We supply display figures to toy shops and museums, and customers keep asking for a dinosaur that moves. I'd like an animatronic tyrannosaurus standing on a rock, about two metres from nose to tail, running a slow routine indoors for up to ten hours a day. We'd build 40 a year. It's a middle-priced product: it should look and feel good, but it can't carry expensive tooling. Overall limits are 2.25 m long, 1.8 m high and 65 kg, and it has to go through a 1.2 m double door.

The head should turn at least 12 degrees each way. Head nod, arms and tail need at least 7 degrees each way, and the jaw 15 degrees in all. No movement there and back should be quicker than five seconds. Children will touch it, so it must be soft. The teeth mustn't press on a hand with more than 20 N, and if someone grabs a moving part it should give way and then carry on. People will also push or pull the snout and tail with 100 N in any direction. That mustn't damage it or tip it over, even unanchored. An 80 kg adult will step on the rock sooner or later.

It runs from a 230 V socket on a normal C13 lead, at 90 W or less, with no mains in the animal itself. The public mostly sees its right side, so hide the controls and hatches. It needs a stop button, and our attendants' stop stations have a two-pole GX16 plug. After a stop or a power cut it stays still until somebody restarts it. Some venues will bolt it down with M8 floor anchors. Our technicians must be able to change a failed drive on site without cutting the skin.

## Design

The hard load is the visitor, not the routine. 100 N at the snout, taken where the skull's steel ends, 1,480 mm up, tries to tip the figure with 148 N m. The same push sideways turns the body about the hips with 100 N × 1.11 m = 111 N m. The animal itself asks for little more than slow swings.

**Standing up to a push**

I first consider a rigid moulded body that carries itself. It would be hard to the touch, and every moving joint would need a wide gap. A welded steel skeleton under a soft skin separates the two jobs, so I take that.

The base is 40 × 40 × 2 mm tube under the rock. Four feet at the ends of two cross tubes would be simplest. The front tipping line would then lie about 290 mm ahead of the centre of mass, and 0.29 × 50 kg × 9.81 = 142 N m loses to 148. A fifth foot on a nose tube cures that. The nearest line is now about 345 mm away, which gives 169 N m at 50 kg and 186 N m at the 55 kg that a sum of the pieces suggests. The two lugs at the back are reachable, and their 9 mm holes take the M8 anchors.

The legs are 32 × 3 mm tubes, 300 mm apart. They share the 111 N m as a pair of 370 N forces, fore and aft. Over 766 mm, held at both ends, that is 142 N m and 78 MPa in each. Even if the upper ends were free to turn, 156 MPa would still be within S235. Each foot plate is bolted to its seat, steel on steel, through windows in rock and deck, so neither plastic nor plywood is clamped in the load path. The spine is 30 × 3 mm square tube in S355. Four hoops on it hold the skin out.

**Five drives that people will grab**

Servos or linear actuators would allow any routine, but their travel depends on sensors and software. This routine is fixed, so each axis gets a worm gearmotor that turns one way, a 14 mm crank and a rod to a lever. Geometry limits the swing, and the worm holds the pose without power. A lever of 54.5 mm gives the neck 15 degrees each way. 81 mm gives jaw and arms 10, and 101 mm gives nod and tail 8. At 10 rpm a cycle takes six seconds.

One motor size serves all five. Its 3.5 N m puts 250 N on the rod, which is 13.6 N m at the neck, 20 at jaw and arms, and 25 at nod and tail. I estimate 4 N m for turning the neck, 2 for the arms and 3 for the tail. The head, about 3.5 kg some 200 mm ahead of its hinge, weighs on the nod with 7 N m. A balance spring takes 27 N × 124 mm = 3.3 N m of that.

If the rod were bolted fast to its lever, a sideways 100 N at the snout would put 39.5 N m on the neck axis. That is 725 N in the rod and 10 N m at a gearbox rated for 3.5. So on neck, nod, arms and tail the rod's pin is gripped in a slot of the lever, between brass faces, by a 355 N spring. With friction near 0.25 on two faces it slips at about 180 N, or 2.5 N m at the motor. The link then meets a steel stop one degree past its swing, and the next turn of the crank centres the pin again. The slip limits those axes to 9.8, 18, 14.6 and 18 N m, still above what they need.

The neck turns on a 20 mm shaft in two acetal bushes about 100 mm apart. A 100 N pull down at the snout, with the weight of head and neck, makes about 72 N m: 92 MPa in the shaft, about 180 MPa in the 16 mm spigot that joins it to the fork, and about 3 MPa on a bush.

**A hand in the mouth**

The jaw's lever opens the mouth through a pin but closes it only through a spring. That gives about 3.4 N m, of which the jaw's own weight uses 1.0. The remaining 2.4 N m is 7 N at the front, 355 mm out, and about 15 N at the rearmost teeth. A 20 degree slot lets the lever finish its stroke while the jaw stays put. A sheet steel guard and a slack cloth keep fingers from the crank behind the tongue.

**Skin, rock and wiring**

Carved foam under sewn plush would cost hours on every figure. At 40 a year, simple moulds pay, so the skin is 19 flocked flexible foam pieces, split so that each leaves its mould and closes round the finished frame. The arms are cast on hardened steel cores. Teeth and claws are printed in PA12. The frame is sawn, bent, laser-cut and welded, with no dedicated tools. The rock is a 4 mm sheet of flame-retardant ABS drawn over a pattern and glued to a 9 mm plywood deck, which carries whoever steps up.

Mains stays in a closed, earthed metal drawer in the back of the rock: C14 inlet, 24 V supply, controller, stop and start buttons and the GX16 socket. A self-holding relay drops out at a stop or a power cut. Five four-core cables run up inside the legs, and four of them on through the spine. Each ends in a plug-in connector at its drive. Loops under the rock let the drawer out by 560 mm.

I weld and paint base and skeleton, fit deck and rock, and bolt the skeleton down. Drives, neck, head, tail and drawer follow, and the skin goes on last. Three concealed zips, in the left flank, the left of the neck and the crown, give access afterwards.

**Against the brief**

- **Size:** met. About 2,015 mm long against 2,250, and 1,640 mm high with the head raised against 1,800; the rock is about 980 mm wide, for a door of 1,200.
- **Mass:** 56 to 61 kg on estimate, 6 of it ballast, against 65; to be weighed.
- **Movement:** met. Neck 15 degrees each way, which is 13.5 seen from above as it leans, against 12; arms 10, nod and tail 8, against 7; jaw 20 in all against 15; six seconds a cycle against five. The mouth never quite shuts.
- **Tipping:** met by calculation for a level push, 169 N m against 148, or 152 at the tip of the raised nose. A pull there that slants up and sideways makes about 161, too close to 169 on an estimated mass; the ballast named below lifts that 169 to about 189. Missed for a pull on the snout that slants up and back at about 45 degrees: it makes 193 N m about the two feet under the tail end, against 184 at 50 kg. There it needs the anchors until 6 kg of ballast on the front cross tube, 665 mm ahead of those feet, raises 184 to 223. At the tip of the raised nose, 1.36 m ahead of them and 1.52 m up, the pull makes 204, so that is to be tested.
- **100 N at snout and tail:** met in the members I've worked out. The neck shaft's spigot comes nearest its limit: about 190 MPa in S235 at the worst slant, and about 215 if the pull is on the very tip of the foam nose, 118 mm ahead of the steel. That margin is thin, so the spigot must grow to 20 mm, for 110 MPa, and I want a proof load there. The tail core sees 137 MPa in S355, or about 172 if the pull is on the tip of its foam, 206 mm past the steel. The welds are to be tested.
- **Teeth:** met for a hand in the closing mouth, 15 N at worst. The tips are only about 2 mm across, so I want to test how that feels. Missed for a hand held still under the upper teeth while the head nods down: the slip lets through almost 50 N at the front and about 80 N at the back. The lever must only lift, and have its own steel stop to centre the pin: sinking by its own 3.7 N m, the head presses with 14 N, and with 16 when raised, where the balance spring gives only 2.5 N m. Missed sideways too, 26 N as the head turns: a 220 N slip spring at the neck makes it 16, plus about 3 from the head's weight on the leaning neck. That leaves 6 N m for the 4 the neck needs; both hang on the friction, so they are to be tested.
- **Giving way:** met by calculation on four axes, with the slip force to be tested, and for the closing jaw. Missed for the opening jaw, which pushes down with 57 N at mid stroke and rated torque, and harder near the ends of its stroke or at stall, until its fuse or the controller cuts it off. A 100 N push up under the chin, or a pull down on it once the slot is used up, also loads that gearbox with about 6 N m. The jaw needs the same gripped pin and steel stop, for 41 N and 2.5 N m.
- **Power:** five motors at 0.6 A and 24 V take 72 W, which leaves 18 W for losses; to be tested.
- **Mains, stop, restart, anchors:** met in the layout. The relay's circuit on the board isn't drawn yet, so stop and restart are to be tested.
- **Hidden controls and hatches:** met. The drawer opens on the figure's left, and the zips lie in the left side and in the seam of the crown, with the tail's to come under the belly.
- **Soft to touch:** met over most of the body. The foam is under 10 mm at the back of the left leg and the front of the right ankle, and thinner at the wrists; teeth and claws are hard nylon, and the eyes acrylic. Teeth and claws must be printed in TPU. The eyes and the thin places stay open: either the eyes are cast in clear silicone and the skin is built out there, or the buyer agrees to them as they are, which I have yet to ask.
- **Adult on the rock:** about 20 MPa in the plywood; to be tested. A foot on the rock's edge, outside the deck, stands on ABS alone, drawn down to 3.2 mm. That has still to be worked out, and may call for a wider deck or ribs under the edge.
- **Ten hours a day:** to be tested. Motor brushes and the slip faces are what I expect to wear.
- **Changing a drive:** planned through the zips, but the tail motor's shaft sits 120 mm behind the end of the flank zip and on the far side, and the screws of the nod and arm motors face away from their zips. The tail needs a belly zip, and the other two mounts that unbolt from the zip's side. To be tested.
- **Price:** not costed; parts, moulds and hours must be priced before release.

Two compromises remain. Seams show at the moving joints, and the fire grade of the foam still has to be settled for public rooms. It must be flame-retardant, burn-tested with its flock.

The model that follows still lacks every change called for above. All three steps hold up release:

1. Settle the eyes, the thin places and the rock's edge, then redraw them where needed, with base, neck, head, jaw, arm motor's mount, claws and hatches, and draw the relay's circuit.
2. Push, pinch, step on, stop, restart and service a prototype, and finish the other tests named above.
3. Burn a hide sample, and price parts, moulds and hours.

design.py (build123d, millimetres) builds the pieces and their assembly, and ends with product, the parts list, where each made piece names the folder of its shop programs. Part 1 of 5:

FILE: design.py
"""Animatronic tyrannosaurus on a rock: a welded steel skeleton, five crank drives, and a soft flocked hide."""

import cmath
import functools
import math
import random
from bisect import bisect
from itertools import accumulate
from types import SimpleNamespace

from build123d import *


# ---------------------------------------------------------------- axes (x to the snout, y to the figure's left)
X, Y, Z = Vector(1, 0, 0), Vector(0, 1, 0), Vector(0, 0, 1)
ROCK_TOP = 178
TRACK = 150  # each leg from the middle
RIGHT_POST_X, LEFT_POST_X = -420, -120
FEET = [Pos(RIGHT_POST_X, -TRACK, ROCK_TOP), Pos(LEFT_POST_X, TRACK, ROCK_TOP)]
NECK_ROOT, NECK_TILT = (246, 1292), 65  # A1 runs along the neck
NOD = (430, 1478)  # A2
JAW_PIVOT = (525, 1385)  # A3
SHOULDER = (132, 1168)  # A4
TAIL_PIVOT = (-420, 905)  # A5, upright
NECK_FRAME = Plane(Location((NECK_ROOT[0], 0, NECK_ROOT[1]), (0, 90 - NECK_TILT, 0)))

# ---------------------------------------------------------------- the hide
# Rows: x, y, z of a section's middle, the slope of the limb there, its height above and below the middle, its half width.
TRUNK = [
    (-1126, 0, 90, 64, 6, 6, 6), (-1122, 0, 100, 64, 13, 13, 12), (-1107, 0, 136, 64, 19, 18, 17), (-1066, 0, 216, 61, 31, 29, 28),
    (-977, 0, 336, 56, 46, 33, 37), (-869, 0, 474, 53, 74, 54, 56), (-755, 0, 618, 50, 105, 103, 89), (-654, 0, 731, 45, 133, 133, 114),
    (-552, 0, 809, 38, 153, 156, 132), (-428, 0, 866, 27, 208, 230, 166), (-296, 0, 905, 17, 280, 284, 186), (-151, 0, 948, 20, 275, 278, 192),
    (-38, 0, 1030, 31, 238, 218, 184), (71, 0, 1108, 43, 212, 208, 165), (168, 0, 1197, 56, 170, 172, 141), (246, 0, 1292, 65, 128, 130, 128),
    (277, 0, 1371, 65, 135, 130, 116), (304, 0, 1443, 60, 141, 130, 113), (347, 0, 1493, 50, 128, 115, 102), (385, 0, 1535, 42, 103, 95, 78), (415, 0, 1560, 40, 66, 66, 48)]
TAIL_ROWS, TORSO_ROWS, NECK_ROWS = (0, 9), (6.3, 15.4), (14.7, 20)
HEAD = [
    (296, 0, 1478, 0, 72, 72, 60), (325, 0, 1472, 0, 122, 102, 94), (370, 0, 1450, 0, 177, 104, 117), (420, 0, 1420, 0, 213, 90, 127), (470, 0, 1394, 0, 237, 70, 130),
    (520, 0, 1388, 0, 231, 56, 128), (560, 0, 1392, 0, 211, 45, 123), (610, 0, 1400, 0, 196, 36, 116), (670, 0, 1412, 0, 175, 27, 108), (740, 0, 1427, 0, 138, 22, 95),
    (800, 0, 1439, 0, 95, 18, 79), (840, 0, 1443, 0, 52, 15, 62), (868, 0, 1444, 0, 22, 13, 44), (888, 0, 1444, 0, 10, 9, 18)]
JAW = [
    (384, 0, 1342, 0, 10, 14, 42), (400, 0, 1344, 0, 22, 42, 76), (430, 0, 1348, 0, 30, 68, 93), (470, 0, 1352, 0, 34, 81, 100), (525, 0, 1356, 0, 30, 85, 103),
    (585, 0, 1356, 0, 20, 66, 102), (630, 0, 1347, 0, 15, 57, 98), (700, 0, 1324, 0, 14, 50, 87), (770, 0, 1297, 0, 13, 42, 71), (820, 0, 1278, 0, 13, 30, 54),
    (847, 0, 1269, 0, 12, 19, 35), (859, 0, 1266, 0, 8, 10, 14)]
HEAD_FULL, JAW_FULL = (2.35, 2.8), (3, 2.3)  # 2 is an ellipse
ANKLE = [(5, 0, 170, 90, 44, 44, 42), (4, 0, 205, 90, 42, 43, 40), (0, 0, 240, 90, 38, 38, 36)]  # about the leg post
RIGHT_LEG = [(x + RIGHT_POST_X, -TRACK, *rest) for x, _, *rest in ANKLE] + [
    (-425, -TRACK, 275, 90, 36, 36, 33), (-438, -TRACK, 330, 90, 45, 43, 37), (-422, -TRACK, 405, 90, 50, 48, 40), (-388, -TRACK, 485, 90, 52, 56, 45),
    (-360, -TRACK, 545, 90, 58, 62, 50), (-350, -TRACK, 600, 90, 62, 68, 55), (-341, -TRACK, 660, 90, 80, 86, 64), (-339, -TRACK, 740, 90, 96, 98, 69),
    (-348, -TRACK, 850, 90, 112, 116, 68), (-346, -140, 960, 90, 112, 128, 68), (-335, -112, 1050, 90, 98, 116, 64), (-318, -72, 1115, 90, 66, 84, 54), (-305, -42, 1142, 90, 32, 40, 26)]
LEFT_LEG = [(x + LEFT_POST_X, TRACK, *rest) for x, _, *rest in ANKLE] + [
    (-126, TRACK, 275, 90, 40, 39, 36), (-128, TRACK, 312, 90, 41, 41, 37), (-114, TRACK, 370, 90, 47, 47, 40), (-104, TRACK, 450, 90, 55, 55, 45),
    (-94, TRACK, 530, 90, 51, 52, 45), (-100, TRACK, 590, 90, 75, 75, 58), (-156, TRACK, 650, 90, 106, 104, 65), (-204, TRACK, 750, 90, 135, 135, 72),
    (-272, TRACK, 855, 90, 146, 144, 72), (-322, 140, 960, 90, 126, 134, 70), (-330, 112, 1050, 90, 100, 116, 64), (-318, 72, 1115, 90, 66, 84, 54), (-305, 42, 1142, 90, 32, 40, 26)]
RIGHT_ARM = [
    (112, -110, 1260, -80, 14, 14, 10), (114, -116, 1250, -79, 30, 29, 24), (121, -128, 1222, -76, 46, 44, 34), (146, -150, 1168, -73, 60, 60, 41), (175, -172, 1105, -77, 61, 60, 44), (189, -183, 1058, -88, 48, 48, 39),
    (182, -189, 1020, -95, 31, 31, 27), (177, -195, 980, -85, 24, 24, 22), (185, -200, 952, -52, 18, 18, 17), (209, -202, 940, -22, 16, 16, 15), (241, -204, 927, -17, 13, 13, 12),
    (271, -206, 917, -30, 11, 11, 11), (289, -206, 897, -54, 8, 8, 10), (304, -206, 876, -64, 10, 10, 16), (309, -206, 862, -74, 7, 7, 13)]
LEFT_ARM = [
    (113, 110, 1260, -78, 14, 14, 10), (116, 116, 1250, -76, 30, 29, 24), (126, 128, 1222, -73, 46, 44, 34), (154, 150, 1168, -67, 60, 60, 41), (189, 172, 1103, -66, 53, 53, 41), (219, 184, 1051, -72, 43, 43, 33),
    (231, 192, 1000, -80, 26, 26, 24), (237, 198, 959, -75, 18, 18, 17), (248, 203, 931, -42, 16, 16, 15), (282, 204, 925, -6, 13, 13, 13), (317, 204, 923, -2, 10, 10, 11),
    (343, 204, 922, -2, 11, 11, 11), (364, 204, 919, -12, 8, 8, 11), (380, 204, 916, -26, 10, 10, 16), (389, 204, 910, -36, 7, 7, 13)]
FINGER = [(-2, 0, 0, 0, 4, 4, 4), (8, 0, 0, 0, 7, 7, 6.5), (19, 0, 0, 0, 8, 8, 7), (28, 0, 0, 0, 5, 5, 5)]
HANDS = {-1: ((306, -206, 874), (-80, -98)), 1: ((378, 204, 918), (-72, -40))}  # the palm, and the slope of each finger from right to left
FINGER_SPREAD, FINGER_WIRE, FINGER_BEND, CLAW_SOCKET = 7.5, 3, 4.5, 10  # a wire runs through both fingers into their claws
HAND_CLAW = [(0, 0, 0, 0, 4, 4, 3.5), (10, 0, 0, -4, 3.8, 3.8, 3.2), (20, 0, -2, -12, 2.8, 2.8, 2.4), (28, 0, -4, -20, 1.6, 1.6, 1.6), (29, 0, -4.4, -20, 0.8, 0.8, 0.8)]
TOE = [(0.1, 0, 18, 0, 22, 22, 18), (0.36, 0, 18, 0, 35, 28, 30), (0.6, 0, 18, 0, 31, 27, 27), (0.8, 0, 18, 0, 31, 27, 28), (1, 0, 18, 0, 22, 21, 22)]  # x as a share of its length
PALM = [(-10, 0, 18, 0, 36, 24, 34), (25, 0, 18, 0, 40, 26, 48), (60, 0, 18, 0, 32, 25, 56), (95, 0, 18, 0, 26, 24, 46), (120, 0, 18, 0, 12, 12, 20)]
TOES = [(-51, 92), (-4, 138), (43, 130)]  # direction, length from the post
TOE_CLAW = [(0, 0, 16, 0, 20, 15, 19), (18, 0, 15, 0, 21, 14, 20), (42, 0, 13, 0, 19, 12, 18), (62, 0, 9, 0, 14, 8, 13), (73, 0, 6, 0, 8, 5, 7), (77, 0, 5, 0, 3, 3, 3)]
TOE_PEG = (10, 18)  # diameter, length

# Folds and swellings, seen from the side: height (a crease is negative), half width, the line that they follow.
HEAD_FOLDS = [
    (7, 9, [(452, 1512), (458, 1545), (477, 1567), (505, 1572), (530, 1560), (533, 1528), (514, 1501), (482, 1494), (452, 1512)]),  # eyelids
    (-5, 6, [(428, 1500), (439, 1520), (445, 1551), (463, 1581), (494, 1589), (532, 1580)]),  # crease under the brow
    (-6, 6, [(436, 1502), (472, 1482), (508, 1485), (536, 1505), (548, 1538), (545, 1568)]),  # first fold under the eye
    (5, 8, [(440, 1490), (478, 1472), (512, 1475), (545, 1498), (559, 1535), (556, 1568)]),
    (-6, 6, [(392, 1455), (430, 1474), (478, 1461), (515, 1464), (545, 1484), (560, 1510)]),  # second fold
    (-6, 6, [(540, 1446), (564, 1478), (573, 1522), (568, 1570)]),  # third fold
    (6, 14, [(560, 1440), (584, 1480), (588, 1525), (580, 1565)]),
    (-11, 14, [(590, 1572), (609, 1530), (618, 1480), (615, 1428)]),  # hollow before the eye
    (5, 26, [(622, 1570), (645, 1520), (652, 1470), (650, 1430)]),
    (-5, 7, [(405, 1426), (490, 1418), (552, 1417), (621, 1418), (674, 1425), (733, 1440), (790, 1457), (846, 1465)]),  # over cheek and lip
    (7, 32, [(410, 1396), (476, 1376), (560, 1388)]),  # cheek
    (-4, 6, [(560, 1420), (564, 1395), (558, 1360)]),
    (6, 24, [(395, 1560), (412, 1530), (402, 1490)]),  # temple
    (-4, 7, [(350, 1566), (394, 1582), (455, 1590)]),
    (5, 7, [(720, 1506), (747, 1511), (786, 1503), (803, 1484), (780, 1470), (745, 1479), (720, 1506)]),  # rim of the nostril
    (-12, 8, [(738, 1500), (768, 1491), (796, 1482)])]  # nostril
LIP_SCALES = [(602, 1394, 15), (628, 1398, 14), (651, 1403, 13), (674, 1409, 13), (696, 1414, 13), (718, 1419, 13), (740, 1425, 13), (762, 1432, 13), (785, 1438, 12),
              (806, 1444, 12), (825, 1447, 11), (842, 1449, 9), (857, 1449, 7)]  # x, z, radius
LIP_RISE = 5
NECK_FOLDS = [
    (-7, 8, [(326, 1420), (344, 1345), (347, 1268)]), (-6, 7, [(361, 1390), (364, 1306), (352, 1240)]), (-5, 7, [(383, 1350), (380, 1300), (372, 1255)]),
    (-5, 10, [(275, 1545), (306, 1462), (326, 1400)]), (5, 16, [(255, 1540), (284, 1455), (312, 1350)]), (-5, 7, [(183, 1400), (186, 1350), (192, 1300)])]
RIGHT_ARM_FOLDS = [
    (-4, 5, [(140, 1080), (180, 1099), (212, 1116)]), (-4, 5, [(160, 1034), (213, 1041), (245, 1062)]), (-3, 5, [(150, 994), (187, 979), (212, 968)]), (-3, 4, [(168, 942), (193, 954), (214, 964)]),
    (-4, 6, [(198, 1140), (216, 1090), (215, 1048)]), (-3, 5, [(116, 1230), (123, 1190), (132, 1148)])]
LEFT_ARM_FOLDS = [(-4, 5, [(170, 1062), (215, 1084), (250, 1098)]), (-3, 5, [(200, 1006), (241, 1030), (268, 1046)]), (-3, 5, [(210, 978), (245, 995), (266, 1006)])]
BELLY_FOLDS = [(-5, 8, [(-30, 782), (17, 806), (80, 836)]), (-6, 8, [(-60, 760), (6, 772), (60, 782)]), (-5, 8, [(-70, 738), (-10, 742), (30, 746)]),
               (-4, 8, [(-566, 735), (-545, 705), (-520, 680)])]
TAIL_FOLDS = [(-4, 8, [(-622, 730), (-604, 690), (-570, 660)]), (-4, 8, [(-662, 690), (-640, 640), (-605, 610)]), (-3, 8, [(-700, 650), (-680, 605), (-650, 570)])]
LEG_FOLDS = {
    -1: [(-7, 12, [(-424, 1014), (-438, 919), (-428, 798), (-394, 665)]), (-5, 8, [(-398, 520), (-414, 449), (-430, 370)]),  # behind the thigh, and before the tendon
         (-4, 7, [(-384, 590), (-340, 554), (-302, 574)]), (-4, 7, [(-386, 488), (-352, 473), (-318, 506)]),  # knee
         *((-2.5, 6, [(-460, z + 8), (-415, z), (-380, z - 4)]) for z in (268, 302, 336))],  # ankle
    1: [(-5, 8, [(-150, 530), (-80, 532), (-40, 552)]), *((-2.5, 6, [(-170, z + 4), (-120, z), (-80, z - 2)]) for z in (272, 305, 338))]}
JAW_FOLDS = [(3, 7, [(650, 1346), (700, 1326), (775, 1296), (856, 1268)])]  # lower lip
TOE_FOLDS, TOE_FOLD = (0.68, 0.88), (-2.5, 4)  # as shares of a toe's length
EYE_AT, EYE_LEAN, EYE_SLANT = (493, 104, 1528), 20, 26  # middle of its seat; it looks up and its front corner is raised
EYE_LENGTH, EYE_HEIGHT, EYE_RIM, EYE_DOME = 60, 44, 5, 13

BELLY_SEAM = [(-700, 700), (-600, 754), (-510, 778), (-400, 742), (-240, 730), (-129, 771), (-45, 813), (42, 876), (120, 942), (208, 1045), (260, 1151), (298, 1268), (326, 1322), (372, 1372)]
GROIN_SEAM = [(-520, 826), (-461, 781), (-376, 750), (-240, 708), (-88, 762), (35, 890)]  # the inner half of a leg ends here
TAIL_SIDE_SEAM = [(-1146, 49), (-1126, 90), *((x, z) for x, _, z, *_ in TRUNK[2:7]), (-654, 722), (-552, 774), (-428, 790), (-296, 790)]
TAIL_SEAM = 175  # radius about A5
JOINT_GAP, NAPE_GAP = 2, 4
UPPER_GUM = Plane(Location((610, 0, 1388), (0, -13, 0)))
JAW_DROOP = 20.5
LOWER_GUM = Plane(Location((630, 0, 1362), (0, JAW_DROOP, 0)))
PALATE = Plane(Location((600, 0, 1437), (0, -4, 0)))
UPPER_ROW = [(76, 91), (133, 80), (195, 63), (235, 45), (259, 25), (269, 0)]  # the line of the teeth, from the back to the middle
LOWER_ROW = [(54, 71), (100, 64), (150, 53), (193, 38), (217, 21), (226, 0)]
UPPER_TEETH = [18, 22, 30, 42, 36, 38, 32, 36, 34, 38, 42, 48]  # lengths along one side
LOWER_TEETH = [40, 42, 40, 32, 36, 24, 28, 30, 28, 32]
TOOTH = [(0, 1), (0.35, 0.92), (0.7, 0.58), (1, 0.1)]  # share of its length, share of its width
TOOTH_WIDTH, TOOTH_THICKNESS, TOOTH_RAKE = 19, 12, 4
GUM_WIDTH, GUM_DEPTH = 15, 8
VAULT = [(360, 84), (420, 107), (480, 111), (540, 110), (610, 100), (680, 85), (740, 74), (800, 58), (840, 39), (860, 18), (866, 0)]  # x, y of the mouth's wall
PALATE_FROM, PALATE_THICKNESS = 676, 2
CHEEK_WEB, WEB_WALL = [(-70, 92), (0, 88), (38, 78)], 8  # in the lower gum's plane
WEB_TOP = 1410
TONGUE = [(26, 0, -3, 0, 12, 8, 60), (90, 0, -3, 0, 14, 8, 54), (150, 0, -3, 0, 11, 8, 42), (190, 0, -3, 0, 8, 8, 27), (212, 0, -3, 0, 4, 7, 10)]

# The hollows in the hide
# Torso: place along the spine, radius, upper and lower centre of an oval. A hoop lies at each of the last four.
TORSO_ROOM = [(-390, 81, -17, -48), (-180, 120, 10, -68), (-60, 136, 22, -135), (100, 140, 16, -172), (205, 146, -8, -146), (320, 140, -14, -110), (430, 126, -13, -100)]
CHEST_ROOM = [((168, 1197), 56, 108, 33, -35), ((249, 1298), NECK_TILT, 100, 2, -2)]
NECK_ROOM, NECK_ROOM_TOP = 89, 250
TAIL_RINGS = [(260, 78), (440, 50)]  # place along the tail core, outside radius
SKULL_ROOM, SKULL_ROOM_HALF = [(280, 1340, 0), (630, 1340, 0), (638, 1438, -8), (722, 1462, 8), (722, 1528, 15), (600, 1556, 20), (280, 1556, 0)], 50
NAPE_ROOM, NAPE_ROOM_HALF = [(270, 1330, 0), (400, 1330, 0), (400, 1470, 30), (270, 1470, 0)], 74
JAW_ROOM, JAW_ROOM_HALF = [(488, 1420, 0), (488, 1346, 15), (640, 1326, 10), (686, 1420, 0)], 47
POUCH_BED = [(357, 0, 1356, 0, 24, 14, 40), (364, 0, 1350, 0, 34, 34, 58), (378, 0, 1346, 0, 44, 52, 78), (400, 0, 1346, 0, 48, 74, 92), (430, 0, 1348, 0, 48, 92, 100)]  # all that the pouch sweeps, with nod and jaw
POUCH_SLOT, POUCH_SLOT_HALVES = [(378, 1322, 0), (430, 1388, 0), (378, 1388, 0)], (39, 28)  # one for each cheek of the fork
GULLET, GULLET_HALF = [(370, 1298, 0), (400, 1288, 0), (400, 1373, 0), (337, 1373, 0)], 52

# The mouth is shut off from the jaw's crank by a steel guard, and lined with a slack cloth; another cloth closes the gap behind the pouch
GUARD_SHEET, GUARD_WIDTH, GUARD_ROOF, GUARD_DROP, GUARD_SLOT = 1.5, 136, (-40, 55), 52, -1  # along the palate; the skull plate lies in its slot
CLOTH, CLOTH_FOLD, GUSSET_WIDTH = 1, 2.5, 100
LINING_ROOF, LINING_DROP, LINING_WALL = (74, 59), 55, (36, 61)  # along the palate, under it, and up the back wall of the mouth
GUSSET_LOOP = [(378, 1366), (JAW[0][0] - CLOTH / 2, 1352), (JAW[0][0] - CLOTH / 2, 1329)]

# Every panel is cemented on. The drives are reached through three concealed zips, whose sliders are locked by a seal that must be cut
# Two lie in the left side. The skull's lies in the seam of the crown, and opens on both sides of the skull plate
ZIPS = {"Flank": [(-165, 181, 1007), (65, 150, 1163)], "Neck": [(248, 119, 1320), (277, 99, 1496)]}
CROWN_ZIP = [(460, 0, 1631), (515, 0, 1619), (560, 0, 1601), (640, 0, 1591), (690, 0, 1581), (730, 0, 1567)]
ZIP_THICKNESS, ZIP_TAPE = 3, 14

# The rock is a shell of flame-retardant ABS, drawn over a pattern, on a plywood deck; the shop lays up no laminate
# Its corners: x, y at the floor; x, y, z at the brow.
ROCK = [
    (-501, -496, -500, -330, 176), (-433, -503, -424, -366, 177), (-350, -509, -345, -376, 177), (-256, -470, -271, -372, 177), (-160, -434, -190, -354, 175), (-70, -398, -100, -334, 173),
    (22, -363, -10, -318, 169), (141, -350, 115, -308, 164), (208, -342, 186, -302, 161), (291, -270, 270, -240, 160), (378, -197, 354, -164, 160), (471, -132, 418, -62, 160),
    (531, -48, 446, 40, 161), (606, 84, 470, 168, 163), (560, 215, 430, 220, 164), (440, 320, 373, 256, 167), (340, 410, 280, 310, 171), (265, 485, 225, 352, 170), (30, 485, 60, 352, 170),
    (-40, 395, -10, 315, 175), (-140, 378, -135, 308, 181), (-195, 388, -190, 312, 245), (-255, 394, -247, 310, 265), (-315, 386, -297, 294, 185), (-370, 368, -325, 266, 177), (-470, 368, -372, 205, 177),
    (-590, 305, -470, 115, 177), (-690, 130, -570, 46, 177), (-680, -90, -582, -90, 177), (-632, -285, -572, -250, 176)]
ROCK_CRACKS = {3: 16, 5: 11, 7: 6, 9: 13, 11: 9, 27: 12}  # corner, depth
ROCK_CRACK_HALF, ROCK_STEP, ROCK_ROUGH = 17, 12, 3.5
ROCK_LEVELS, ROCK_BROW, ROCK_SHELF = (0.12, 0.24, 0.36, 0.48, 0.6, 0.72), 0.84, 30  # shares of the side's height; the least run from the brow to the level top
ROCK_SLABS, SLAB_RISE = [[(-205, -270), (-90, -235), (0, -170), (-60, -95), (-130, -150)], [(40, -60), (130, -190), (235, -125), (300, 10), (170, 30)], [(140, 110), (310, 90), (290, 170), (170, 235)]], 3
ROCK_MIDDLE, ROCK_SHEET, ROCK_WALL, ROCK_RIM = (-50, -20), 4, 3.2, 5  # the sheet thins to this wall; the rim stands clear of the floor
ROCK_DECK = [(-500, -215), (-380, -298), (-250, -292), (118, -200), (305, -45), (360, 145), (185, 270), (-270, 195), (-500, 12)]
DECK_BOARD, DECK_CORNER, DECK_SCREW, DECK_SCREWS = 9, 25, 5, (-58, 114)  # two screws into each seat

# ---------------------------------------------------------------- the skeleton
TUBE, TUBE_WALL, BASE_TUBE, BASE_WALL, DECK_POST = 30, 3, 40, 2, 20
TUBE_CORNERS = {2: 4, 3: 4, 4: 6}  # by the wall
PLATE, THICK_PLATE, TRAY_SHEET = 3, 8, 2
WIRE, HOOP_WIRE, HOOP_STRUT, TAIL_STRUT, WELD_GAP = 5, 6, 8, 6, 0.2
SEAT_TOP, SEAT_STILTS = ROCK_TOP - ROCK_WALL - DECK_BOARD, (-55, 110)
# The three on the show side are set and locked at the works. The two at the back are levelled on site, and their lugs take M8 floor anchors.
RAIL_Z, CROSS_XS, CROSS_FROM, CROSS_LENGTH, NOSE_LENGTH = 36, (RIGHT_POST_X + SEAT_STILTS[0], 190), (-372, -247), 605, 245  # rear, front
RAIL_FROM, RAIL_TO, FRAME_TOP = CROSS_XS[0] + BASE_TUBE / 2, CROSS_XS[1] - BASE_TUBE / 2, RAIL_Z + BASE_TUBE / 2
LUG_REACH, LUG_LAP, LUG_WIDTH, LUG_Z, ANCHOR_AT, ANCHOR_HOLE = 48, 30, 31, RAIL_Z - BASE_TUBE / 2 + BASE_WALL, 20, 9  # a lug lies in the mouth of its tube
DECK_POSTS = [(CROSS_XS[0], 0), (-140, -TRACK), (155, -TRACK), (300, TRACK)]
FOOT_BOLTS, FOOT_PLATE = [(-20, -19), (-20, 19), (76, -15), (76, 15)], 36  # the rear heads stand 6.5 mm off the post, clear of its weld
SEAT_HALF, LOOM_HOLE = 30, 22
POST, POST_WALL, POST_BEND = 32, 3, 96
HIP_X, HIP_Z, HIP_BAR, HIP_WALL, HIP_LENGTH, CAP_HOLE = -340, 960, 40, 4, 340, 16
POST_FOOT, POST_HEAD = SEAT_TOP + 1, HIP_Z - HIP_BAR / 2  # a post passes into its foot plate
RIGHT_POST = [(RIGHT_POST_X, -TRACK, POST_FOOT), (RIGHT_POST_X, -TRACK, 420), (HIP_X, -TRACK, 620), (HIP_X, -TRACK, POST_HEAD)]
LEFT_POST = [(LEFT_POST_X, TRACK, POST_FOOT), (LEFT_POST_X, TRACK, 600), (HIP_X, TRACK, 830), (HIP_X, TRACK, POST_HEAD)]
SPINE_SLOPE, SPINE_LENGTH = 27, 450
SPINE = Plane(Location((HIP_X + HIP_BAR / 2, 0, HIP_Z), (0, -SPINE_SLOPE, 0)))
HOOPS = TORSO_ROOM[-4:]

PIN, PIN_PLAY, PIN_HEAD = 12, 0.04, (18, 3)  # one size of hinge for nod, jaw and tail
FORK, SLEEVE, SLEEVE_LENGTH = 32, 22, 61.5  # FORK: from the middle to each cheek
BUSH_LENGTH, BUSH_FLANGE, BUSH_WALL, BUSH_TIGHT = 12, 1, 1, 0.08
CIRCLIPS = {12: (1, 11.5, 3.3, 1.8, 1.7), 16: (1, 15.2, 3.7, 2.2, 1.7), 20: (1.2, 19, 4, 2.6, 2)}  # DIN 471: thickness, groove, lug, back, plier hole
GROOVE_PLAY, END_PLAY, GROOVE_LAND = 0.1, 0.6, 3
DECK = -97  # along the neck from its root
NECK_SHAFT, HOUSING, HOUSING_TOP, HOUSING_LENGTH = 20, 32, DECK + 30, 112  # the shaft slips into two flanged bushes
NECK_COLLAR, NECK_SPIGOT, SPIGOT_LENGTH = 26, 16, THICK_PLATE + 3
NECK_RINGS, NECK_STRUT_AT = [(18, -1), (68, 1)], 46  # a strut's place along the neck, behind or before the axis; its ring lies under it
SKULL_STRUTS = [(470, 1528), (700, 1512)]
RIB_SLOPE, RIB_LENGTH, RIB_WIDTH = 14, 130, 28  # a rib on each side stiffens the skull plate against a push from the side
SHOULDER_SHAFT, SHOULDER_HALF, SHOULDER_SLEEVE, SHOULDER_SLEEVE_LENGTH = 16, 84, 26, 94.5
ARM_ROD, ARM_BORE, ARM_SOCKET, ARM_BEND, ARMPIT_HOLE = 10, 10.2, 22, 20, 18
ARM_SCREWS, ARM_BOLTS, ARM_BOLT_HOLE, ARM_SCREW_TURN = (-79, 79), (-69, 69), 4.1, -30  # along the shaft; a bolt through each core carries its torque, a set screw takes up the play
FOREARMS = {-1: [(187, -185, 1060), (178, -199, 954), (272, -206, 919)], 1: [(219, 185, 1051), (241, 204, 928)]}
RIGHT_CORE, LEFT_CORE = ([(SHOULDER[0], side * (SHOULDER_HALF - ARM_SOCKET), SHOULDER[1]), (SHOULDER[0], side * 170, SHOULDER[1]), *FOREARMS[side],
                          Vector(HANDS[side][0]) + (Vector(FOREARMS[side][-1]) - Vector(HANDS[side][0])).normalized() * FINGER_WIRE / 2] for side in (-1, 1))  # it ends at the finger wire
TAIL_TUBE, TAIL_WALL, TAIL_SLOPE, TAIL_LENGTH, TAIL_BEND = 22, 2, 52, 790, 66
TAIL_KNEE = Vector(-540, 0, TAIL_PIVOT[1] - PLATE / 2 - TAIL_TUBE / 2)
TAIL_FRAME = Plane(TAIL_KNEE, x_dir=(0, 1, 0), z_dir=Vector(-1, 0, 0).rotate(Axis.Y, -TAIL_SLOPE))
TAIL_ROOT = TAIL_PIVOT[0] - SLEEVE / 2  # core and gusset butt against the pivot sleeve
TAIL_CORE = [Vector(TAIL_ROOT, 0, TAIL_KNEE.Z), TAIL_KNEE, TAIL_KNEE + TAIL_FRAME.z_dir * TAIL_LENGTH]
JAW_ROD, JAW_FLOOR = 8, -20
JAW_WIRE = [(-20, FORK + PLATE + JAW_ROD / 2), (70, FORK + PLATE + JAW_ROD / 2), (180, 16)]  # in the lower gum's plane
SPRING_ARM, SPRING_WIRE, SPRING_OUTSIDE, SPRING_COILS, SPRING_FREE = 126, 1.4, 13, 70, 125

# ---------------------------------------------------------------- bought units, to their data sheets
# worm gearmotor 58 x 40
MOTOR_BOX_L = 58  # gearbox length
MOTOR_BOX_W = 40  # gearbox width
MOTOR_BOX_H = 33  # gearbox height
MOTOR_END = 18  # from the shaft to the gearbox's far end
MOTOR_CAN = 31.5  # motor diameter
MOTOR_CAN_L = 52  # motor length
MOTOR_SHAFT = 8  # output shaft's diameter
MOTOR_OUT = 15  # shaft beyond the mounting face
MOTOR_FLAT = 7  # shaft across its flat
MOTOR_FLAT_L = 12  # length of the flat
MOTOR_BOSS = 13  # diameter of the bush round the shaft
MOTOR_BOSS_H = 1  # height of that bush
MOTOR_HX = 48  # fixing holes, along the gearbox
MOTOR_HY = 30  # fixing holes, across
MOTOR_SCREW = 4  # fixing thread, metric coarse
MOTOR_DEEP = 6  # depth of the thread

# rod end M6
ROD_END_D = 6  # bore in the ball (H7)
ROD_END_TH = 6  # thread
ROD_END_B = 9  # ball width
ROD_END_C = 6.75  # eye width
ROD_END_HEAD = 18  # eye diameter
ROD_END_BALL = 12.7  # ball diameter
ROD_END_H = 30  # ball's centre to the end of the shank
ROD_END_TL = 12  # thread length
ROD_END_NECK = 10  # shank diameter
ROD_END_AF = 11  # hexagon across flats
ROD_END_HEX = 5  # hexagon length

# parking switch
SWITCH_HX = -8.6  # lever's hinge along x
SWITCH_HY = 7.6  # lever's hinge above the mounting holes
SWITCH_REACH = 16  # lever's length from its hinge
SWITCH_LIFT = 12.5  # lever's slope at rest
SWITCH_WIDE = 3.6  # lever width
SWITCH_ROLLER = 4.8  # roller diameter
SWITCH_RISE = 3.4  # roller's axis above the lever
SWITCH_L = 19.8  # case length
SWITCH_H = 10.2  # case height
SWITCH_T = 6.4  # case thickness
SWITCH_BELOW = 2.9  # mounting holes above the case's foot
SWITCH_PITCH = 9.5  # between the mounting holes
SWITCH_HOLE = 2.35  # mounting hole
SWITCH_PX = -2.5  # plunger from the middle, along x
SWITCH_PD = 2  # plunger diameter
SWITCH_TX = [-8, 0.8, 8]  # terminals along x
SWITCH_TERM_W = 3.2  # terminal width
SWITCH_TERM_L = 6.4  # terminal length
SWITCH_TERM_T = 0.5  # terminal thickness
SWITCH_EYE = 1.6  # hole in the terminal

# 24 V supply
SUPPLY_L = 159  # length
SUPPLY_W = 97  # width
SUPPLY_H = 30  # height
SUPPLY_HOLES = [[-58.5, -38.5], [-58.5, 38.5], [58.5, -38.5], [58.5, 38.5]]  # threaded holes in the base, x and y
SUPPLY_THREAD = 3  # their thread
SUPPLY_SCREW_IN = 2  # how deep a screw may enter the base; the supply's weight lies on the tray
SUPPLY_ENDS = 7  # screw terminals
SUPPLY_PITCH = 9.5  # terminals, centre to centre
SUPPLY_STEP = 17  # length of the terminals' end
SUPPLY_VENTS = [16, 10]  # ventilation holes along and across
SUPPLY_VENT_X = -8.5  # middle of the ventilation holes

# mains inlet
INLET_W = 31  # overall width
INLET_H = 51.5  # overall height
INLET_T = 3  # flange thickness
INLET_CUT_W = 27.5  # cut-out width
INLET_CUT_H = 47.5  # cut-out height
INLET_CUT_R = 2  # largest corner radius of the cut-out
INLET_PANEL = 2  # panel thickness
INLET_Y = -13.5  # middle of the inlet from the middle of the cut-out
INLET_FUSE_Y = 0.3  # middle of the fuse drawer
INLET_SWITCH_Y = 14  # middle of the switch
INLET_TILT = 9  # the rocker's tilt to either side
INLET_BEHIND = 24  # depth of the body behind the panel's outside
INLET_TAB = 4.8  # tab width, 0.8 thick
INLET_TAB_L = 8  # tab length

# stop button
STOP_D = 22  # threaded body in the hole
STOP_COLLAR = 29.5  # collar diameter
STOP_COLLAR_H = 11  # collar height
STOP_HEAD = 40  # mushroom head diameter
STOP_HEAD_H = 19  # head height
STOP_RISE = 39  # head's top above the panel
STOP_TRAVEL = 5  # travel to the latch
STOP_PANEL = 2  # panel thickness that it is drawn for
STOP_MAX_PANEL = 5  # thickest panel
STOP_NUT = 29  # fixing ring diameter
STOP_NUT_H = 6  # fixing ring height
STOP_DEEP = 47  # depth behind the panel's front
STOP_BLOCK_W = 10  # width of one contact block
STOP_BLOCK_L = 38  # length of the contact blocks
STOP_BLOCKS = 2  # contact blocks side by side
STOP_SCREW = 5.5  # head of a terminal screw

# start button
START_D = 16  # threaded barrel
START_HEAD, START_HEAD_H = 18, 2
START_BUTTON, START_TRAVEL = 12, 2.5
START_THREAD_L, START_DEEP = 15, 26  # behind the panel's front
START_TABS, START_TAB_L = (-4, 4), 7

# round socket GX16, two poles, and its plug
REMOTE_D, REMOTE_BORE, REMOTE_FRONT, REMOTE_BACK = 16, 13.2, 11.5, 7.5  # lengths from the panel's back
REMOTE_FLANGE, REMOTE_FLANGE_T = 19, 2.5
REMOTE_PINS, REMOTE_PIN, REMOTE_CUP = (-3.5, 3.5), 1.5, 4.5
REMOTE_PLUG_D, REMOTE_PLUG_L, REMOTE_RING_FROM = 17, 36, 4.5
PANEL_NUT = 18  # across flats, for both

# four-pole wire-to-wire connector, 3 mm pitch, keyed and latched
CONNECTOR_L, CONNECTOR_W, CONNECTOR_H, CONNECTOR_IN = 26, 10, 8, 7  # mated; how far the plug enters

# levelling foot M10
LEVELLER_M = 10  # thread diameter, M
LEVELLER_PITCH = 1.5  # thread pitch
LEVELLER_STUD = 30  # length of thread above the base
LEVELLER_D = 40  # base diameter
LEVELLER_H = 14  # height from the floor to the base's top
LEVELLER_RIM = 5  # height of the base's rim
LEVELLER_AF = 17  # hexagon on the base, across flats
LEVELLER_HEX = 7  # height of that hexagon

# cable tie 3.6 x 150 with a screw eye
TIE_W, TIE_T = 3.6, 1.2  # strap
TIE_HEAD_L, TIE_HEAD_W, TIE_HEAD_H = 6.4, 8.8, 4.6
TIE_HOLE, TIE_EYE_T = 4.4, 1.8

# grommet 12 x 8 for a 4 mm wall
GROMMET_HOLE, GROMMET_T, GROMMET_BORE, GROMMET_OD, GROMMET_F = 12, 4, 8, 16, 2

MOTOR_SCREWS = [(MOTOR_END - MOTOR_BOX_L / 2 + x * MOTOR_HX / 2, y * MOTOR_HY / 2) for x in (-1, 1) for y in (-1, 1)]
MOTOR_HOLE, MOTOR_SCREW_HOLE, MOTOR_SCREW_HEAD = MOTOR_BOSS + 1, 5, 9
STOP_HOLE = 22.3
SPRING_PIN = (4, 40)  # ISO 8752; sold 0.4 over size, and drawn as it sits in its hole

# ---------------------------------------------------------------- the drives
THROW, CRANK, CAM, CAM_FLAT = 14, 42, 26, 10.5  # the parking switch drops onto the cam's flat
CRANK_GAP, CAM_HEIGHT, CRANK_HEIGHT = 4.2, 7, 15.5
CRANK_HUB, CRANK_PLAY = (12, 1.7), 0.04  # its D bore fits the motor's shaft, and its hub stops on the end of the flat
WASHER, SMALL_WASHER = 1.6, 0.5
SWITCH_AT = (27.4, 6.3)  # its holes from the shaft, its middle from its roller
BALL_Z = CRANK_GAP + CRANK_HEIGHT + 2 * WASHER  # above the motor's face; two washers keep the rod clear of the crank
LEVER_Z = BALL_Z + ROD_END_B + WASHER
ROD_ENTRY = 10

# Neck, nod, arms and tail: the rod's pin is not bolted fast, but gripped in a slot of its lever between two brass faces, by a spring of 355 N.
# It slips at about 180 N, 2.5 N m at the gearmotor, and the link runs on to a steel stop a degree past its swing, which takes the visitor's load.
SLIP, SLIP_LAND, SLIP_BUSH, SLIP_BORE, SLIP_FLANGE, SLIP_PLAY, SLIP_WASHER = 31, 12, 10, 6.2, 20, 0.3, 2  # SLIP: to each side, the crank's and the link's stroke together
SLIP_BOSS = 14  # it keeps the flange off the rod end's shank
SLIP_WIRE, SLIP_OUTSIDE, SLIP_COILS, SLIP_FREE, SLIP_FITTED = 2.8, 17, 3, 23, 18
OVERRUN, STOP_LUG = 1, (14, THICK_PLATE)  # degrees; the lug that stops neck and arms, outward and across
STOP_BAR, STOP_BAR_RADIUS, STOP_BAR_ANGLE = 10, 52, 236  # across the fork, for the nod
HORN_REACH = 84  # the tail plate's horns straddle the spacer
JAW_LEVER_ANGLE, JAW_LEVER_Z = 100, LEVER_Z + 2 * WASHER  # this lever lies outside the jaw's own plate


def drive(face, pivot, lever, lever_angle, rod, crank_side, motor_angle):
    """A crank and rocker at mid stroke, laid out on the motor's mounting face. The rod stands square to the lever."""
    pivot, rod_angle = complex(*pivot), lever_angle + math.copysign(90, rod)
    tip = pivot + cmath.rect(lever, math.radians(lever_angle))
    shaft = tip + cmath.rect(abs(rod), math.radians(rod_angle))
    crank_angle = rod_angle + 180 + crank_side * math.degrees(math.acos(THROW / 2 / abs(rod)))
    pin = shaft + cmath.rect(THROW, math.radians(crank_angle))
    flat = lambda p, angle, z=0: Location((p.real, p.imag, z), (0, 0, angle))
    switch = flat(shaft, crank_angle) * Location((*SWITCH_AT, PLATE), (0, 0, 90))
    return SimpleNamespace(
        face=face, pivot=(pivot.real, pivot.imag), tip=(tip.real, tip.imag), angle=lever_angle, length=abs(rod), swing=round(math.degrees(math.asin(THROW / lever))), gain=lever / THROW,
        motor_on_face=flat(shaft, motor_angle), switch_on_face=switch, motor=face * flat(shaft, motor_angle),
        switch=face * switch * Pos(0, 0, SWITCH_T) * Rot(0, 180, 0), crank=face * flat(shaft, crank_angle),
        crank_pin=face * flat(pin, crank_angle), lever_pin=face * flat(tip, lever_angle), rod=face * flat(pin, math.degrees(cmath.phase(tip - pin)), BALL_Z + ROD_END_B / 2))


def side_face(y):
    return Plane.XZ.offset(-y)


NECK_DRIVE = drive(NECK_FRAME.offset(DECK), (0, 0), 54.5, 95, 90, 1, 180)
NOD_DRIVE = drive(side_face(FORK + PLATE), NOD, 101, 162, 120, 1, NECK_TILT)
JAW_DRIVE = drive(side_face(PLATE / 2), JAW_PIVOT, 81, JAW_LEVER_ANGLE, -90, -1, 190)
ARM_DRIVE = drive(side_face(-TUBE / 2), SHOULDER, 81, -75, -120, -1, SPINE_SLOPE)
TAIL_DRIVE = drive(Plane((0, 0, TAIL_PIVOT[1] + FORK + PLATE), x_dir=(1, 0, 0), z_dir=(0, 0, -1)), (TAIL_PIVOT[0], 0), 101, 80, -120, -1, 180)
DRIVES = [NECK_DRIVE, NOD_DRIVE, JAW_DRIVE, ARM_DRIVE, TAIL_DRIVE]
SLIP_LEVERS = {1: THICK_PLATE, 2: PLATE, 4: THICK_PLATE, 5: PLATE}  # by the number of the drive
STOP_BAR_AT = Vector(NOD[0], 0, NOD[1]) + Vector(STOP_BAR_RADIUS, 0, 0).rotate(Axis.Y, -STOP_BAR_ANGLE)
SPRING_EYE = Vector(NOD[0], 0, NOD[1]) + Vector(SPRING_ARM, 0, 0).rotate(Axis.Y, -162)
SPRING_ANCHOR = NECK_FRAME.from_local_coords((-NECK_STRUT_AT, 0, NECK_RINGS[0][0]))
FLAG = 24  # a flag, welded to the pins of nod and tail and screwed to the fork, keeps them from turning
FLAGS = [side_face(-FORK - PLATE) * Location(NOD, 225), Pos(TAIL_PIVOT[0], 0, TAIL_DRIVE.face.origin.Z)]

# The jaw's lever opens the mouth through a stop pin, but closes it only through a spring: 3.4 N m against the jaw's own 1.0.
RELIEF, STOP_RADIUS, STOP_PIN, STOP_PIN_LENGTH, SLOT_PLAY, SLOT_LAND = 20, 62, 8, 20, 0.4, 10
HOOK_GROOVE, HOOK_FROM_END = (5.5, 2.15), 3  # root and width; the hook passes over the pin's end and lies in it
JAW_SPRING_WIRE, JAW_SPRING_OUTSIDE, JAW_SPRING_COILS, JAW_SPRING_FREE = 1.7, 12, 52, 90  # close wound; its lengths are the coil's, without the hooks
JAW_SPRING_TENSION = 17  # newtons, wound in
STOP_PIN_AT = JAW_DRIVE.face * Location((*JAW_PIVOT, JAW_LEVER_Z + PLATE), (0, 0, JAW_LEVER_ANGLE)) * Pos(STOP_RADIUS, 0)
JAW_SPRING_EYE = (STOP_PIN_AT * Pos(0, 0, HOOK_FROM_END - STOP_PIN_LENGTH)).position
JAW_SPRING_ANCHOR = LOWER_GUM.from_local_coords((0, JAW_SPRING_EYE.Y, -11))

# ---------------------------------------------------------------- the electrics, in a closed metal drawer that pulls out of the back of the rock
TRAY_X, TRAY_WIDTH, TRAY_FROM = 115, 190, -80
PANEL_Y, PANEL_WIDTH, PANEL_FOOT, PANEL_TOP, PANEL_CORNER = 362, 192, 52, 154, 6
NICHES, NICHE_CORNER = [(TRAY_X, PANEL_Y - 4, PANEL_WIDTH + 6), (CROSS_XS[0], 236, 96)], 8  # middle, inner end and width: for the drawer, and for the rear foot's spanner
RUNNER, RUNNER_TRACK = 10, 158
RUNNER_Z, RUNNER_LENGTH, RUNNER_EARTH = FRAME_TOP + RUNNER / 2, PANEL_Y - TRAY_SHEET + TRACK, 465  # the earth screw, from the panel
RUNNERS = [Plane((TRAY_X + side * RUNNER_TRACK / 2, PANEL_Y - TRAY_SHEET, RUNNER_Z), x_dir=X, z_dir=-Y).location for side in (-1, 1)]
PANEL_THREAD, PANEL_THREAD_DEPTH = 5, 14
TRAY_TOP = RUNNER_Z + RUNNER / 2 + TRAY_SHEET
HOOD_SHEET, HOOD_BEND, HOOD_WIDTH, HOOD_HEIGHT, HOOD_LENGTH = 1, 1, 166, 64, 436  # it is built upside down, from the panel along y
HOOD_AT = Location((TRAY_X, PANEL_Y - TRAY_SHEET - 0.5, TRAY_TOP + HOOD_HEIGHT), (180, 0, 0))
HOOD_SCREWS = [(side * 90, along) for side in (-1, 1) for along in (30, HOOD_LENGTH - 30)]
VENT_WIDTH, VENT_LENGTH, VENTS, LOOM_NOTCH = 3, 40, range(120, 351, 10), 22  # in both sides of the hood; the loom leaves under its back
PARTITION_X, PARTITION_LENGTH = 17, 103  # it parts mains from 24 V, between the panel and the supply's terminals
SUPPLY_AT = Location((TRAY_X, 175, TRAY_TOP), (0, 0, 90))
BOARD_LENGTH, BOARD_WIDTH, BOARD_THICKNESS, BOARD_HOLES, BOARD_LIFT = 130, 100, 1.6, (120, 90), 10
BOARD_AT = Location((TRAY_X, 20, TRAY_TOP + BOARD_LIFT))
BOARD_BOLTS = [(x * BOARD_HOLES[0] / 2, y * BOARD_HOLES[1] / 2) for x in (-1, 0, 1) for y in (-1, 1)]
DRIVE_PLUGS = [(x, -14) for x in (44, 22, -22, 0, -44)]  # on the board: neck, nod, jaw, arms, tail
SUPPLY_PLUG, STOP_PLUG, START_PLUG, PLUG_HEIGHT = (20, 40), (-46, 40), (-30, 40), 9
PANEL = Plane((TRAY_X, PANEL_Y, 100), x_dir=-X, z_dir=Y)
INLET_AT, STOP_AT, START_AT, REMOTE_AT = PANEL * Pos(-45, 0), PANEL * Pos(12, 0), PANEL * Pos(56, 15), PANEL * Pos(56, -13, -TRAY_SHEET)
EARTH_AT, FRAME_EARTH_AT = Pos(TRAY_X + 62, 285, TRAY_TOP), RUNNERS[1] * Location((-RUNNER / 2, 0, RUNNER_EARTH), (0, -90, 0))
SINGLE, PAIR, BUNDLE = 4.6, 9.2, 13  # what a tie is drawn round


def tie(screw, normal, toward, bundle, wall=PLATE, cramped=False):
    """A cable tie on a plate; its loop lies to one side of its screw, and its cables run along y. Where it is cramped, the nut lies behind the plate."""
    seat = Plane(screw, x_dir=Vector(toward).normalized(), z_dir=normal).location
    on_eye, behind = seat * Pos(0, 0, TIE_EYE_T), seat * Location((0, 0, -wall), (180, 0, 0))
    head, lock = (on_eye, behind) if cramped else (behind, on_eye)
    return SimpleNamespace(seat=seat, head=head, nut=lock, cramped=cramped, loop=seat * Pos(bundle / 2 + TIE_HEAD_H + TIE_HOLE, 0, (bundle + TIE_T + TIE_HEAD_L) / 2))


def on_fork(u, y, s):
    return NECK_FRAME.from_local_coords((u, y, s))


SKULL_TIE = tie((500, -PLATE / 2, 1527), -Y, -Z, SINGLE)
CHEEK_TIE = tie(on_fork(66, -FORK, 150), Y, (-2, 0, 2.3), SINGLE)
CHEST_TIE = tie((98, -TUBE / 2, 1098), Y, (-3, 0, 2), SINGLE)
TAIL_TIE = tie((-282, -33, TAIL_DRIVE.face.origin.Z), Z, -Y, SINGLE)
FORK_TIE = tie(on_fork(0, -FORK, -25), Y, (-3, 0, 4), PAIR, cramped=True)
SPINE_TIE = tie(SPINE.from_local_coords((SPINE_LENGTH + 9, -TUBE / 2, -15.5)), Y, SPINE.z_dir, BUNDLE, cramped=True)
TRAY_TIE = tie((TRAY_X - 15.5, TRAY_FROM + 14, TRAY_TOP), Z, X, BUNDLE, TRAY_SHEET)
TIES = [SKULL_TIE, CHEEK_TIE, CHEST_TIE, TAIL_TIE, FORK_TIE, SPINE_TIE, TRAY_TIE]
# Each drive's motor and switch are wired on the bench to a plug. The loom's socket is stuck on beside the drive; the loom enters it along x.
CONNECTORS = [Plane(middle, x_dir=Vector(heading).normalized(), z_dir=normal).location for middle, heading, normal in (
    (on_fork(-74, 52, DECK - MOTOR_BOX_H), NECK_FRAME.x_dir + Y, -NECK_FRAME.z_dir), (on_fork(-6, -FORK, 36), NECK_FRAME.z_dir, Y), ((544, -PLATE / 2, 1517), X, -Y),
    ((76, -TUBE / 2, 1068), (-1, 0, -2), Y), ((-258, -82, TAIL_DRIVE.face.origin.Z + MOTOR_BOX_H), -Y, Z))]


# ================================================================ sculpting
def eased(rows, step, span=None):
    """Rows about a step apart, on smooth curves through the given ones; span."""
    runs = [math.dist((*a[:3], a[6]), (*b[:3], b[6])) for a, b in zip(rows, rows[1:])]
    marks = [0, *accumulate(runs)]
    rates = [[(v - u) / h for u, v in zip(a, b)] for a, b, h in zip(rows, rows[1:], runs)]
    slopes = [rates[0], *([(p * k + q * h) / (h + k) for p, q in zip(a, b)] for a, b, h, k in zip(rates, rates[1:], runs, runs[1:])), rates[-1]]
    start, end = (marks[int(i)] + i % 1 * runs[min(int(i), len(runs) - 1)] for i in span or (0, len(runs)))
    count, out = max(round((end - start) / step), 4), []
    for i in range(count + 1):
        s = start + (end - start) * i / count
        k = min(bisect(marks, s), len(runs)) - 1
        t, h = (s - marks[k]) / runs[k], runs[k]
        out.append([(1 + 2 * t) * (1 - t) ** 2 * a + t * (1 - t) ** 2 * h * p + t * t * (3 - 2 * t) * b + t * t * (t - 1) * h * q
                    for a, b, p, q in zip(rows[k], rows[k + 1], slopes[k], slopes[k + 1])])
    return out


@functools.cache
def rounded_line(line):
    """The line of a fold with its corners eased."""
    for _ in range(2):
        line = [line[0], *((a[0] + (b[0] - a[0]) * t, a[1] + (b[1] - a[1]) * t) for a, b in zip(line, line[1:]) for t in (0.2, 0.8)), line[-1]]
    return line


def swelling(x, z, folds):
    """How far the folds lift the hide at x, z; an open fold dies away toward its ends."""
    lift = 0
    for height, half, line in folds:
        if min(abs(x - p[0]) + abs(z - p[1]) for p in line) > 3 * half + 70:
            continue
        line, near = rounded_line(tuple(line)), []
        for k, ((ax, az), (bx, bz)) in enumerate(zip(line, line[1:])):
            t = min(max(((x - ax) * (bx - ax) + (z - az) * (bz - az)) / ((bx - ax) ** 2 + (bz - az) ** 2), 0), 1)
            near.append((math.hypot(x - ax - t * (bx - ax), z - az - t * (bz - az)), (k + t) / (len(line) - 1)))
        off, along = min(near)
        lift += height * math.exp(-((off / half) ** 2)) * (1 if line[0] == line[-1] else min(0.25 + math.sin(math.pi * along), 1))
    return lift


def section(row, full, arc, count, folds, grow):
    """The two edges of one section, over an arc that is counted in degrees from its top toward +y."""
    x, y, z, slope, above, below, half = row
    fine = []
    for k in range(241):
        turn = math.radians(arc[0] + (arc[1] - arc[0]) * k / 240)
        c, s = math.cos(turn), math.sin(turn)
        high, n = (above, full[0]) if c > 0 else (below, full[1])
        fine.append(complex(half * s, high * c) * (abs(c) ** n + abs(s) ** n) ** (-1 / n))
    run = [0, *accumulate(abs(b - a) for a, b in zip(fine, fine[1:]))]
    sin, cos, points = math.sin(math.radians(slope)), math.cos(math.radians(slope)), []
    for k in range(count + 1):
        i = min(bisect(run, run[-1] * k / count), 240) - 1
        way = (fine[i + 1] - fine[i]) / (run[i + 1] - run[i])
        p = fine[i] + way * (run[-1] * k / count - run[i])
        p += 1j * way * (grow + swelling(x - p.imag * sin, z + p.imag * cos, folds))
        points.append(Vector(x - p.imag * sin, y + p.real, z + p.imag * cos))
    if arc[1] - arc[0] < 360:
        return [Edge.make_spline(points, parameters=list(range(count + 1))), Edge.make_line(points[-1], points[0])]
    across, middle = Vector(0, (points[1] - points[0]).length, 0), count // 2
    sides = ((points[: middle + 1], [-across, across]), ([*points[middle:-1], points[0]], [across, -across]))
    return [Edge.make_spline(side, ends, parameters=list(range(middle + 1)), scale=False) for side, ends in sides]


def flesh(rows, step, count=16, arc=(-180, 180), span=None, full=(2, 2), folds=(), grow=0):
    """A limb, lofted through close-set sections."""
    sections = [section(row, full, arc, count, folds, grow) for row in eased(rows, step, span)]
    strips = [Face.make_surface_from_curves(*pair) for a, b in zip(sections, sections[1:]) for pair in zip(a, b)]
    return Solid(Shell([Face(Wire(sections[0])), *strips, Face(Wire(sections[-1]))])).fix()


def half_arc(side, past=14):
    return (-past, 180 + past) if side > 0 else (-180 - past, past)


def beyond(plane):
    """All that lies on the side to which the plane faces."""
    return Solid.make_box(6000, 6000, 3000, plane.shift_origin(plane.from_local_coords((-3000, -3000, 0))))


def half_space(side, y=0):
    return beyond(Plane((0, y, 800), z_dir=(0, side, 0)))


def past_seam(plane, line, corners):
    """What lies to one side of a seam that runs straight through the figure; the corners close the outline."""
    with BuildPart() as region:
        with BuildSketch(plane):
            with BuildLine():
                Spline(*line)
                Polyline(line[-1], *corners, line[0])
            make_face()
        extrude(amount=1400, both=True)
    return region.part

def belt(*circles):
    """An outline that runs anticlockwise round circles (x, y, radius); a negative radius is a hollow corner, 0 a sharp one."""
    runs = []
    for (ax, ay, ar), (bx, by, br) in zip(circles, circles[1:] + circles[:1]):
        span = complex(bx - ax, by - ay)
        out = cmath.rect(1, cmath.phase(span) - math.acos((ar - br) / abs(span)))
        runs.append(Edge.make_line((ax + ar * out.real, ay + ar * out.imag), (bx + br * out.real, by + br * out.imag)))
    arcs = [Edge.make_tangent_arc(a @ 1, a % 1, b @ 0) for a, b in zip(runs, runs[1:] + runs[:1]) if (a @ 1 - b @ 0).length > 1e-6]
    return Face(Wire(runs + arcs))


def side_pocket(outline, half):
    with BuildPart() as pocket:
        with BuildSketch(Plane.XZ):
            add(belt(*outline))
        extrude(amount=half, both=True)
    return pocket.part


def both_sides(line):
    """A line that ends in the middle plane, continued along the other side."""
    return [*line, *((x, -y) for x, y in line[-2::-1])]


def horseshoe(line):
    with BuildSketch() as area:
        with BuildLine():
            curve = Spline(*line)
            Line(curve @ 1, curve @ 0)
        make_face()
    return area.sketch


def prism(area, plane, start, end):
    with BuildPart() as solid:
        with BuildSketch(plane.offset(start)):
            add(area)
        extrude(amount=end - start)
    return solid.part


def rod_between(a, b, diameter):
    a, b = Vector(a), Vector(b)
    return Solid.make_cylinder(diameter / 2, (b - a).length, Plane(a, z_dir=b - a))


def bent_line(points, radius):
    with BuildLine() as line:
        FilletPolyline(*points, radius=radius)
    return line.wire()


def bent(path, diameter, wall=0):
    """Rod or tube, bent along a path."""
    with BuildPart() as bar:
        with BuildSketch(Plane(path @ 0, z_dir=path % 0)):
            Circle(diameter / 2)
            if wall:
                Circle(diameter / 2 - wall, mode=Mode.SUBTRACT)
        sweep(path=path)
    return bar.part


def folded(path, width, thickness):
    """A strip of sheet or cloth, folded along a path in the middle plane."""
    with BuildPart() as strip:
        with BuildSketch(Plane(path @ 0, x_dir=Y, z_dir=path % 0)):
            Rectangle(width, thickness)
        sweep(path=path)
    return strip.part


def zip_plane(name):
    """The plane of a zip's slit: x runs along the zip, y out of the figure."""
    start, end = (Vector(x, 0, z) for x, _, z in ZIPS[name])
    return Plane(start, x_dir=end - start, z_dir=(end - start).cross(Y))


def zip_slit(name):
    length = zip_plane(name).to_local_coords(Vector(ZIPS[name][-1])).X
    return prism(Pos(-1, 40) * Rectangle(length + 2, 200, align=(Align.MIN, Align.MIN)), zip_plane(name), -ZIP_THICKNESS / 2, ZIP_THICKNESS / 2)


def crown_slit():
    """Half of the zip's thickness is left free in the seam face of each half of the skull."""
    (start, _, _), (end, _, low) = CROWN_ZIP[0], CROWN_ZIP[-1]
    return prism(Pos(start - 1, low - 3 * ZIP_TAPE) * Rectangle(end - start + 2, 200, align=(Align.MIN, Align.MIN)), Plane.XZ, -ZIP_THICKNESS / 2, ZIP_THICKNESS / 2)


def concealed_zip(name):
    """Its tapes are turned into the slit and cemented to both faces; the slider is not drawn"""
    plane, line = (zip_plane(name), ZIPS[name]) if name in ZIPS else (Plane.XZ, CROWN_ZIP)
    outer = [tuple(plane.to_local_coords(Vector(point)))[:2] for point in line]
    with BuildPart() as fastener:
        with BuildSketch(plane):
            Polygon(*((x, y - ZIP_TAPE) for x, y in outer), *outer[::-1], align=None)
        extrude(amount=ZIP_THICKNESS / 2, both=True)
    return fastener.part


def panel(hide, hollows):
    """A moulded panel of the hide: its outer shape, less what the mould's core leaves free."""
    with BuildPart() as moulding:
        add(hide)
        for hollow in hollows:
            add(hollow, mode=Mode.SUBTRACT)
    return moulding.part


# ================================================================ torso and tail
def belly_region(above=False):
    return past_seam(Plane.XZ, BELLY_SEAM, [(372, 1800), (-700, 1800)] if above else [(900, 1372), (900, 300), (-700, 300)])


def tail_drum(grow=0):
    return Solid.make_cylinder(TAIL_SEAM + grow, 1400, Plane((TAIL_PIVOT[0], 0, 200)))


def behind_drum():
    return beyond(Plane((TAIL_PIVOT[0] - 20, 0, 800), z_dir=(-1, 0, 0))) - tail_drum()


def oval(plane, radius, upper, lower):
    """An upright oval across a plane whose x runs along the body."""
    at = lambda y, z: plane.from_local_coords((0, y, z))
    return Wire([Edge.make_line(at(radius, lower), at(radius, upper)), Edge.make_three_point_arc(at(radius, upper), at(0, upper + radius), at(-radius, upper)),
                 Edge.make_line(at(-radius, upper), at(-radius, lower)), Edge.make_three_point_arc(at(-radius, lower), at(0, lower - radius), at(radius, lower))])


def on_spine(along):
    return SPINE.shift_origin(SPINE.from_local_coords((along, 0, 0)))


@functools.cache
def torso_room():
    chest = [oval(Plane(Location((x, 0, z), (0, -slope, 0))), *sizes) for (x, z), slope, *sizes in CHEST_ROOM]
    return Solid.make_loft([oval(on_spine(along), *sizes) for along, *sizes in TORSO_ROOM] + chest, ruled=True)


@functools.cache
def torso_side(side, grow=0):
    return flesh(TRUNK, 14, 12, half_arc(side), TORSO_ROWS, grow=grow)


def post_window(side):
    """Where a leg post and the end of the hip bar pass through the torso's wall, under the thigh."""
    width, top = HIP_BAR / 2 + 4, HIP_Z + HIP_BAR / 2
    head = [(HIP_X + width - 4, top, 4), (HIP_X - width + 4, top, 4)]
    (low_x, _, low_z), (knee_x, _, knee_z) = LEFT_POST[1:3]
    outline = belt((low_x, low_z, width), (knee_x + 3 * width, knee_z + width, -2 * width), *head, (knee_x, knee_z, width)) if side > 0 else belt((HIP_X, RIGHT_POST[2][2], width), *head)
    return prism(outline, Plane.XZ, -side * (TRACK - POST), -side * 2 * TRACK)


def flank(side):
    shoulder_hole = rod_between((SHOULDER[0], 0, SHOULDER[1]), (SHOULDER[0], side * 2 * TRACK, SHOULDER[1]), ARMPIT_HOLE)
    return torso_side(side) - behind_drum(), [half_space(-side), belly_region(), beyond(NECK_FRAME), torso_room(), post_window(side), shoulder_hole, *([zip_slit("Flank")] if side > 0 else [])]


def belly():
    return flesh(TRUNK, 9, 36, (95, 265), TORSO_ROWS, folds=BELLY_FOLDS), [behind_drum(), beyond(NECK_FRAME), belly_region(above=True), torso_room(), post_window(1), post_window(-1)]


def tail_room():
    """Round the core and its rings; and the outline of the wide front part drawn out downward, so that the back panel lifts off."""
    (near, wide), (far, narrow) = TAIL_RINGS
    snug = TAIL_TUBE / 2 + 0.1
    side = [(wide, -20), (wide, near + 10), (narrow, far - 10), (narrow, far + 10), (snug, far + 120), (snug, TAIL_LENGTH + 2)]
    plan = Plane(TAIL_FRAME.origin, x_dir=TAIL_FRAME.x_dir, z_dir=-TAIL_FRAME.y_dir)
    with BuildPart() as room:
        with BuildSketch(plan):
            Polygon((0, -20), *side, (0, TAIL_LENGTH + 2), align=None)
        revolve(axis=Axis(TAIL_FRAME.origin, TAIL_FRAME.z_dir))
    with BuildPart() as skirt:
        with BuildSketch(plan.offset(2)):
            Polygon(*((r + 0.5, z) for r, z in side[:2]), *((-r - 0.5, z) for r, z in side[1::-1]), align=None)
        extrude(amount=-200)
    return room.part, skirt.part


def tail_half(upper):
    other = past_seam(Plane.XZ, TAIL_SIDE_SEAM, [(-296, 0), (-1146, 0)] if upper else [(-296, 1400), (-1500, 1400), (-1500, 49)])
    hide = flesh(TRUNK, 13, 10, (-125, 125), TAIL_ROWS) if upper else flesh(TRUNK, 8, 36, (55, 305), TAIL_ROWS, folds=TAIL_FOLDS)
    drum, (room, skirt) = tail_drum(JOINT_GAP), tail_room()
    return (hide, [other, drum, room, skirt]) if upper else (hide - drum, [other, room])


def make_right_flank():
    return panel(*flank(-1))


def make_left_flank():
    return panel(*flank(1))


def make_belly():
    return panel(*belly())


def make_tail_back():
    return panel(*tail_half(True))


def make_tail_underside():
    return panel(*tail_half(False))
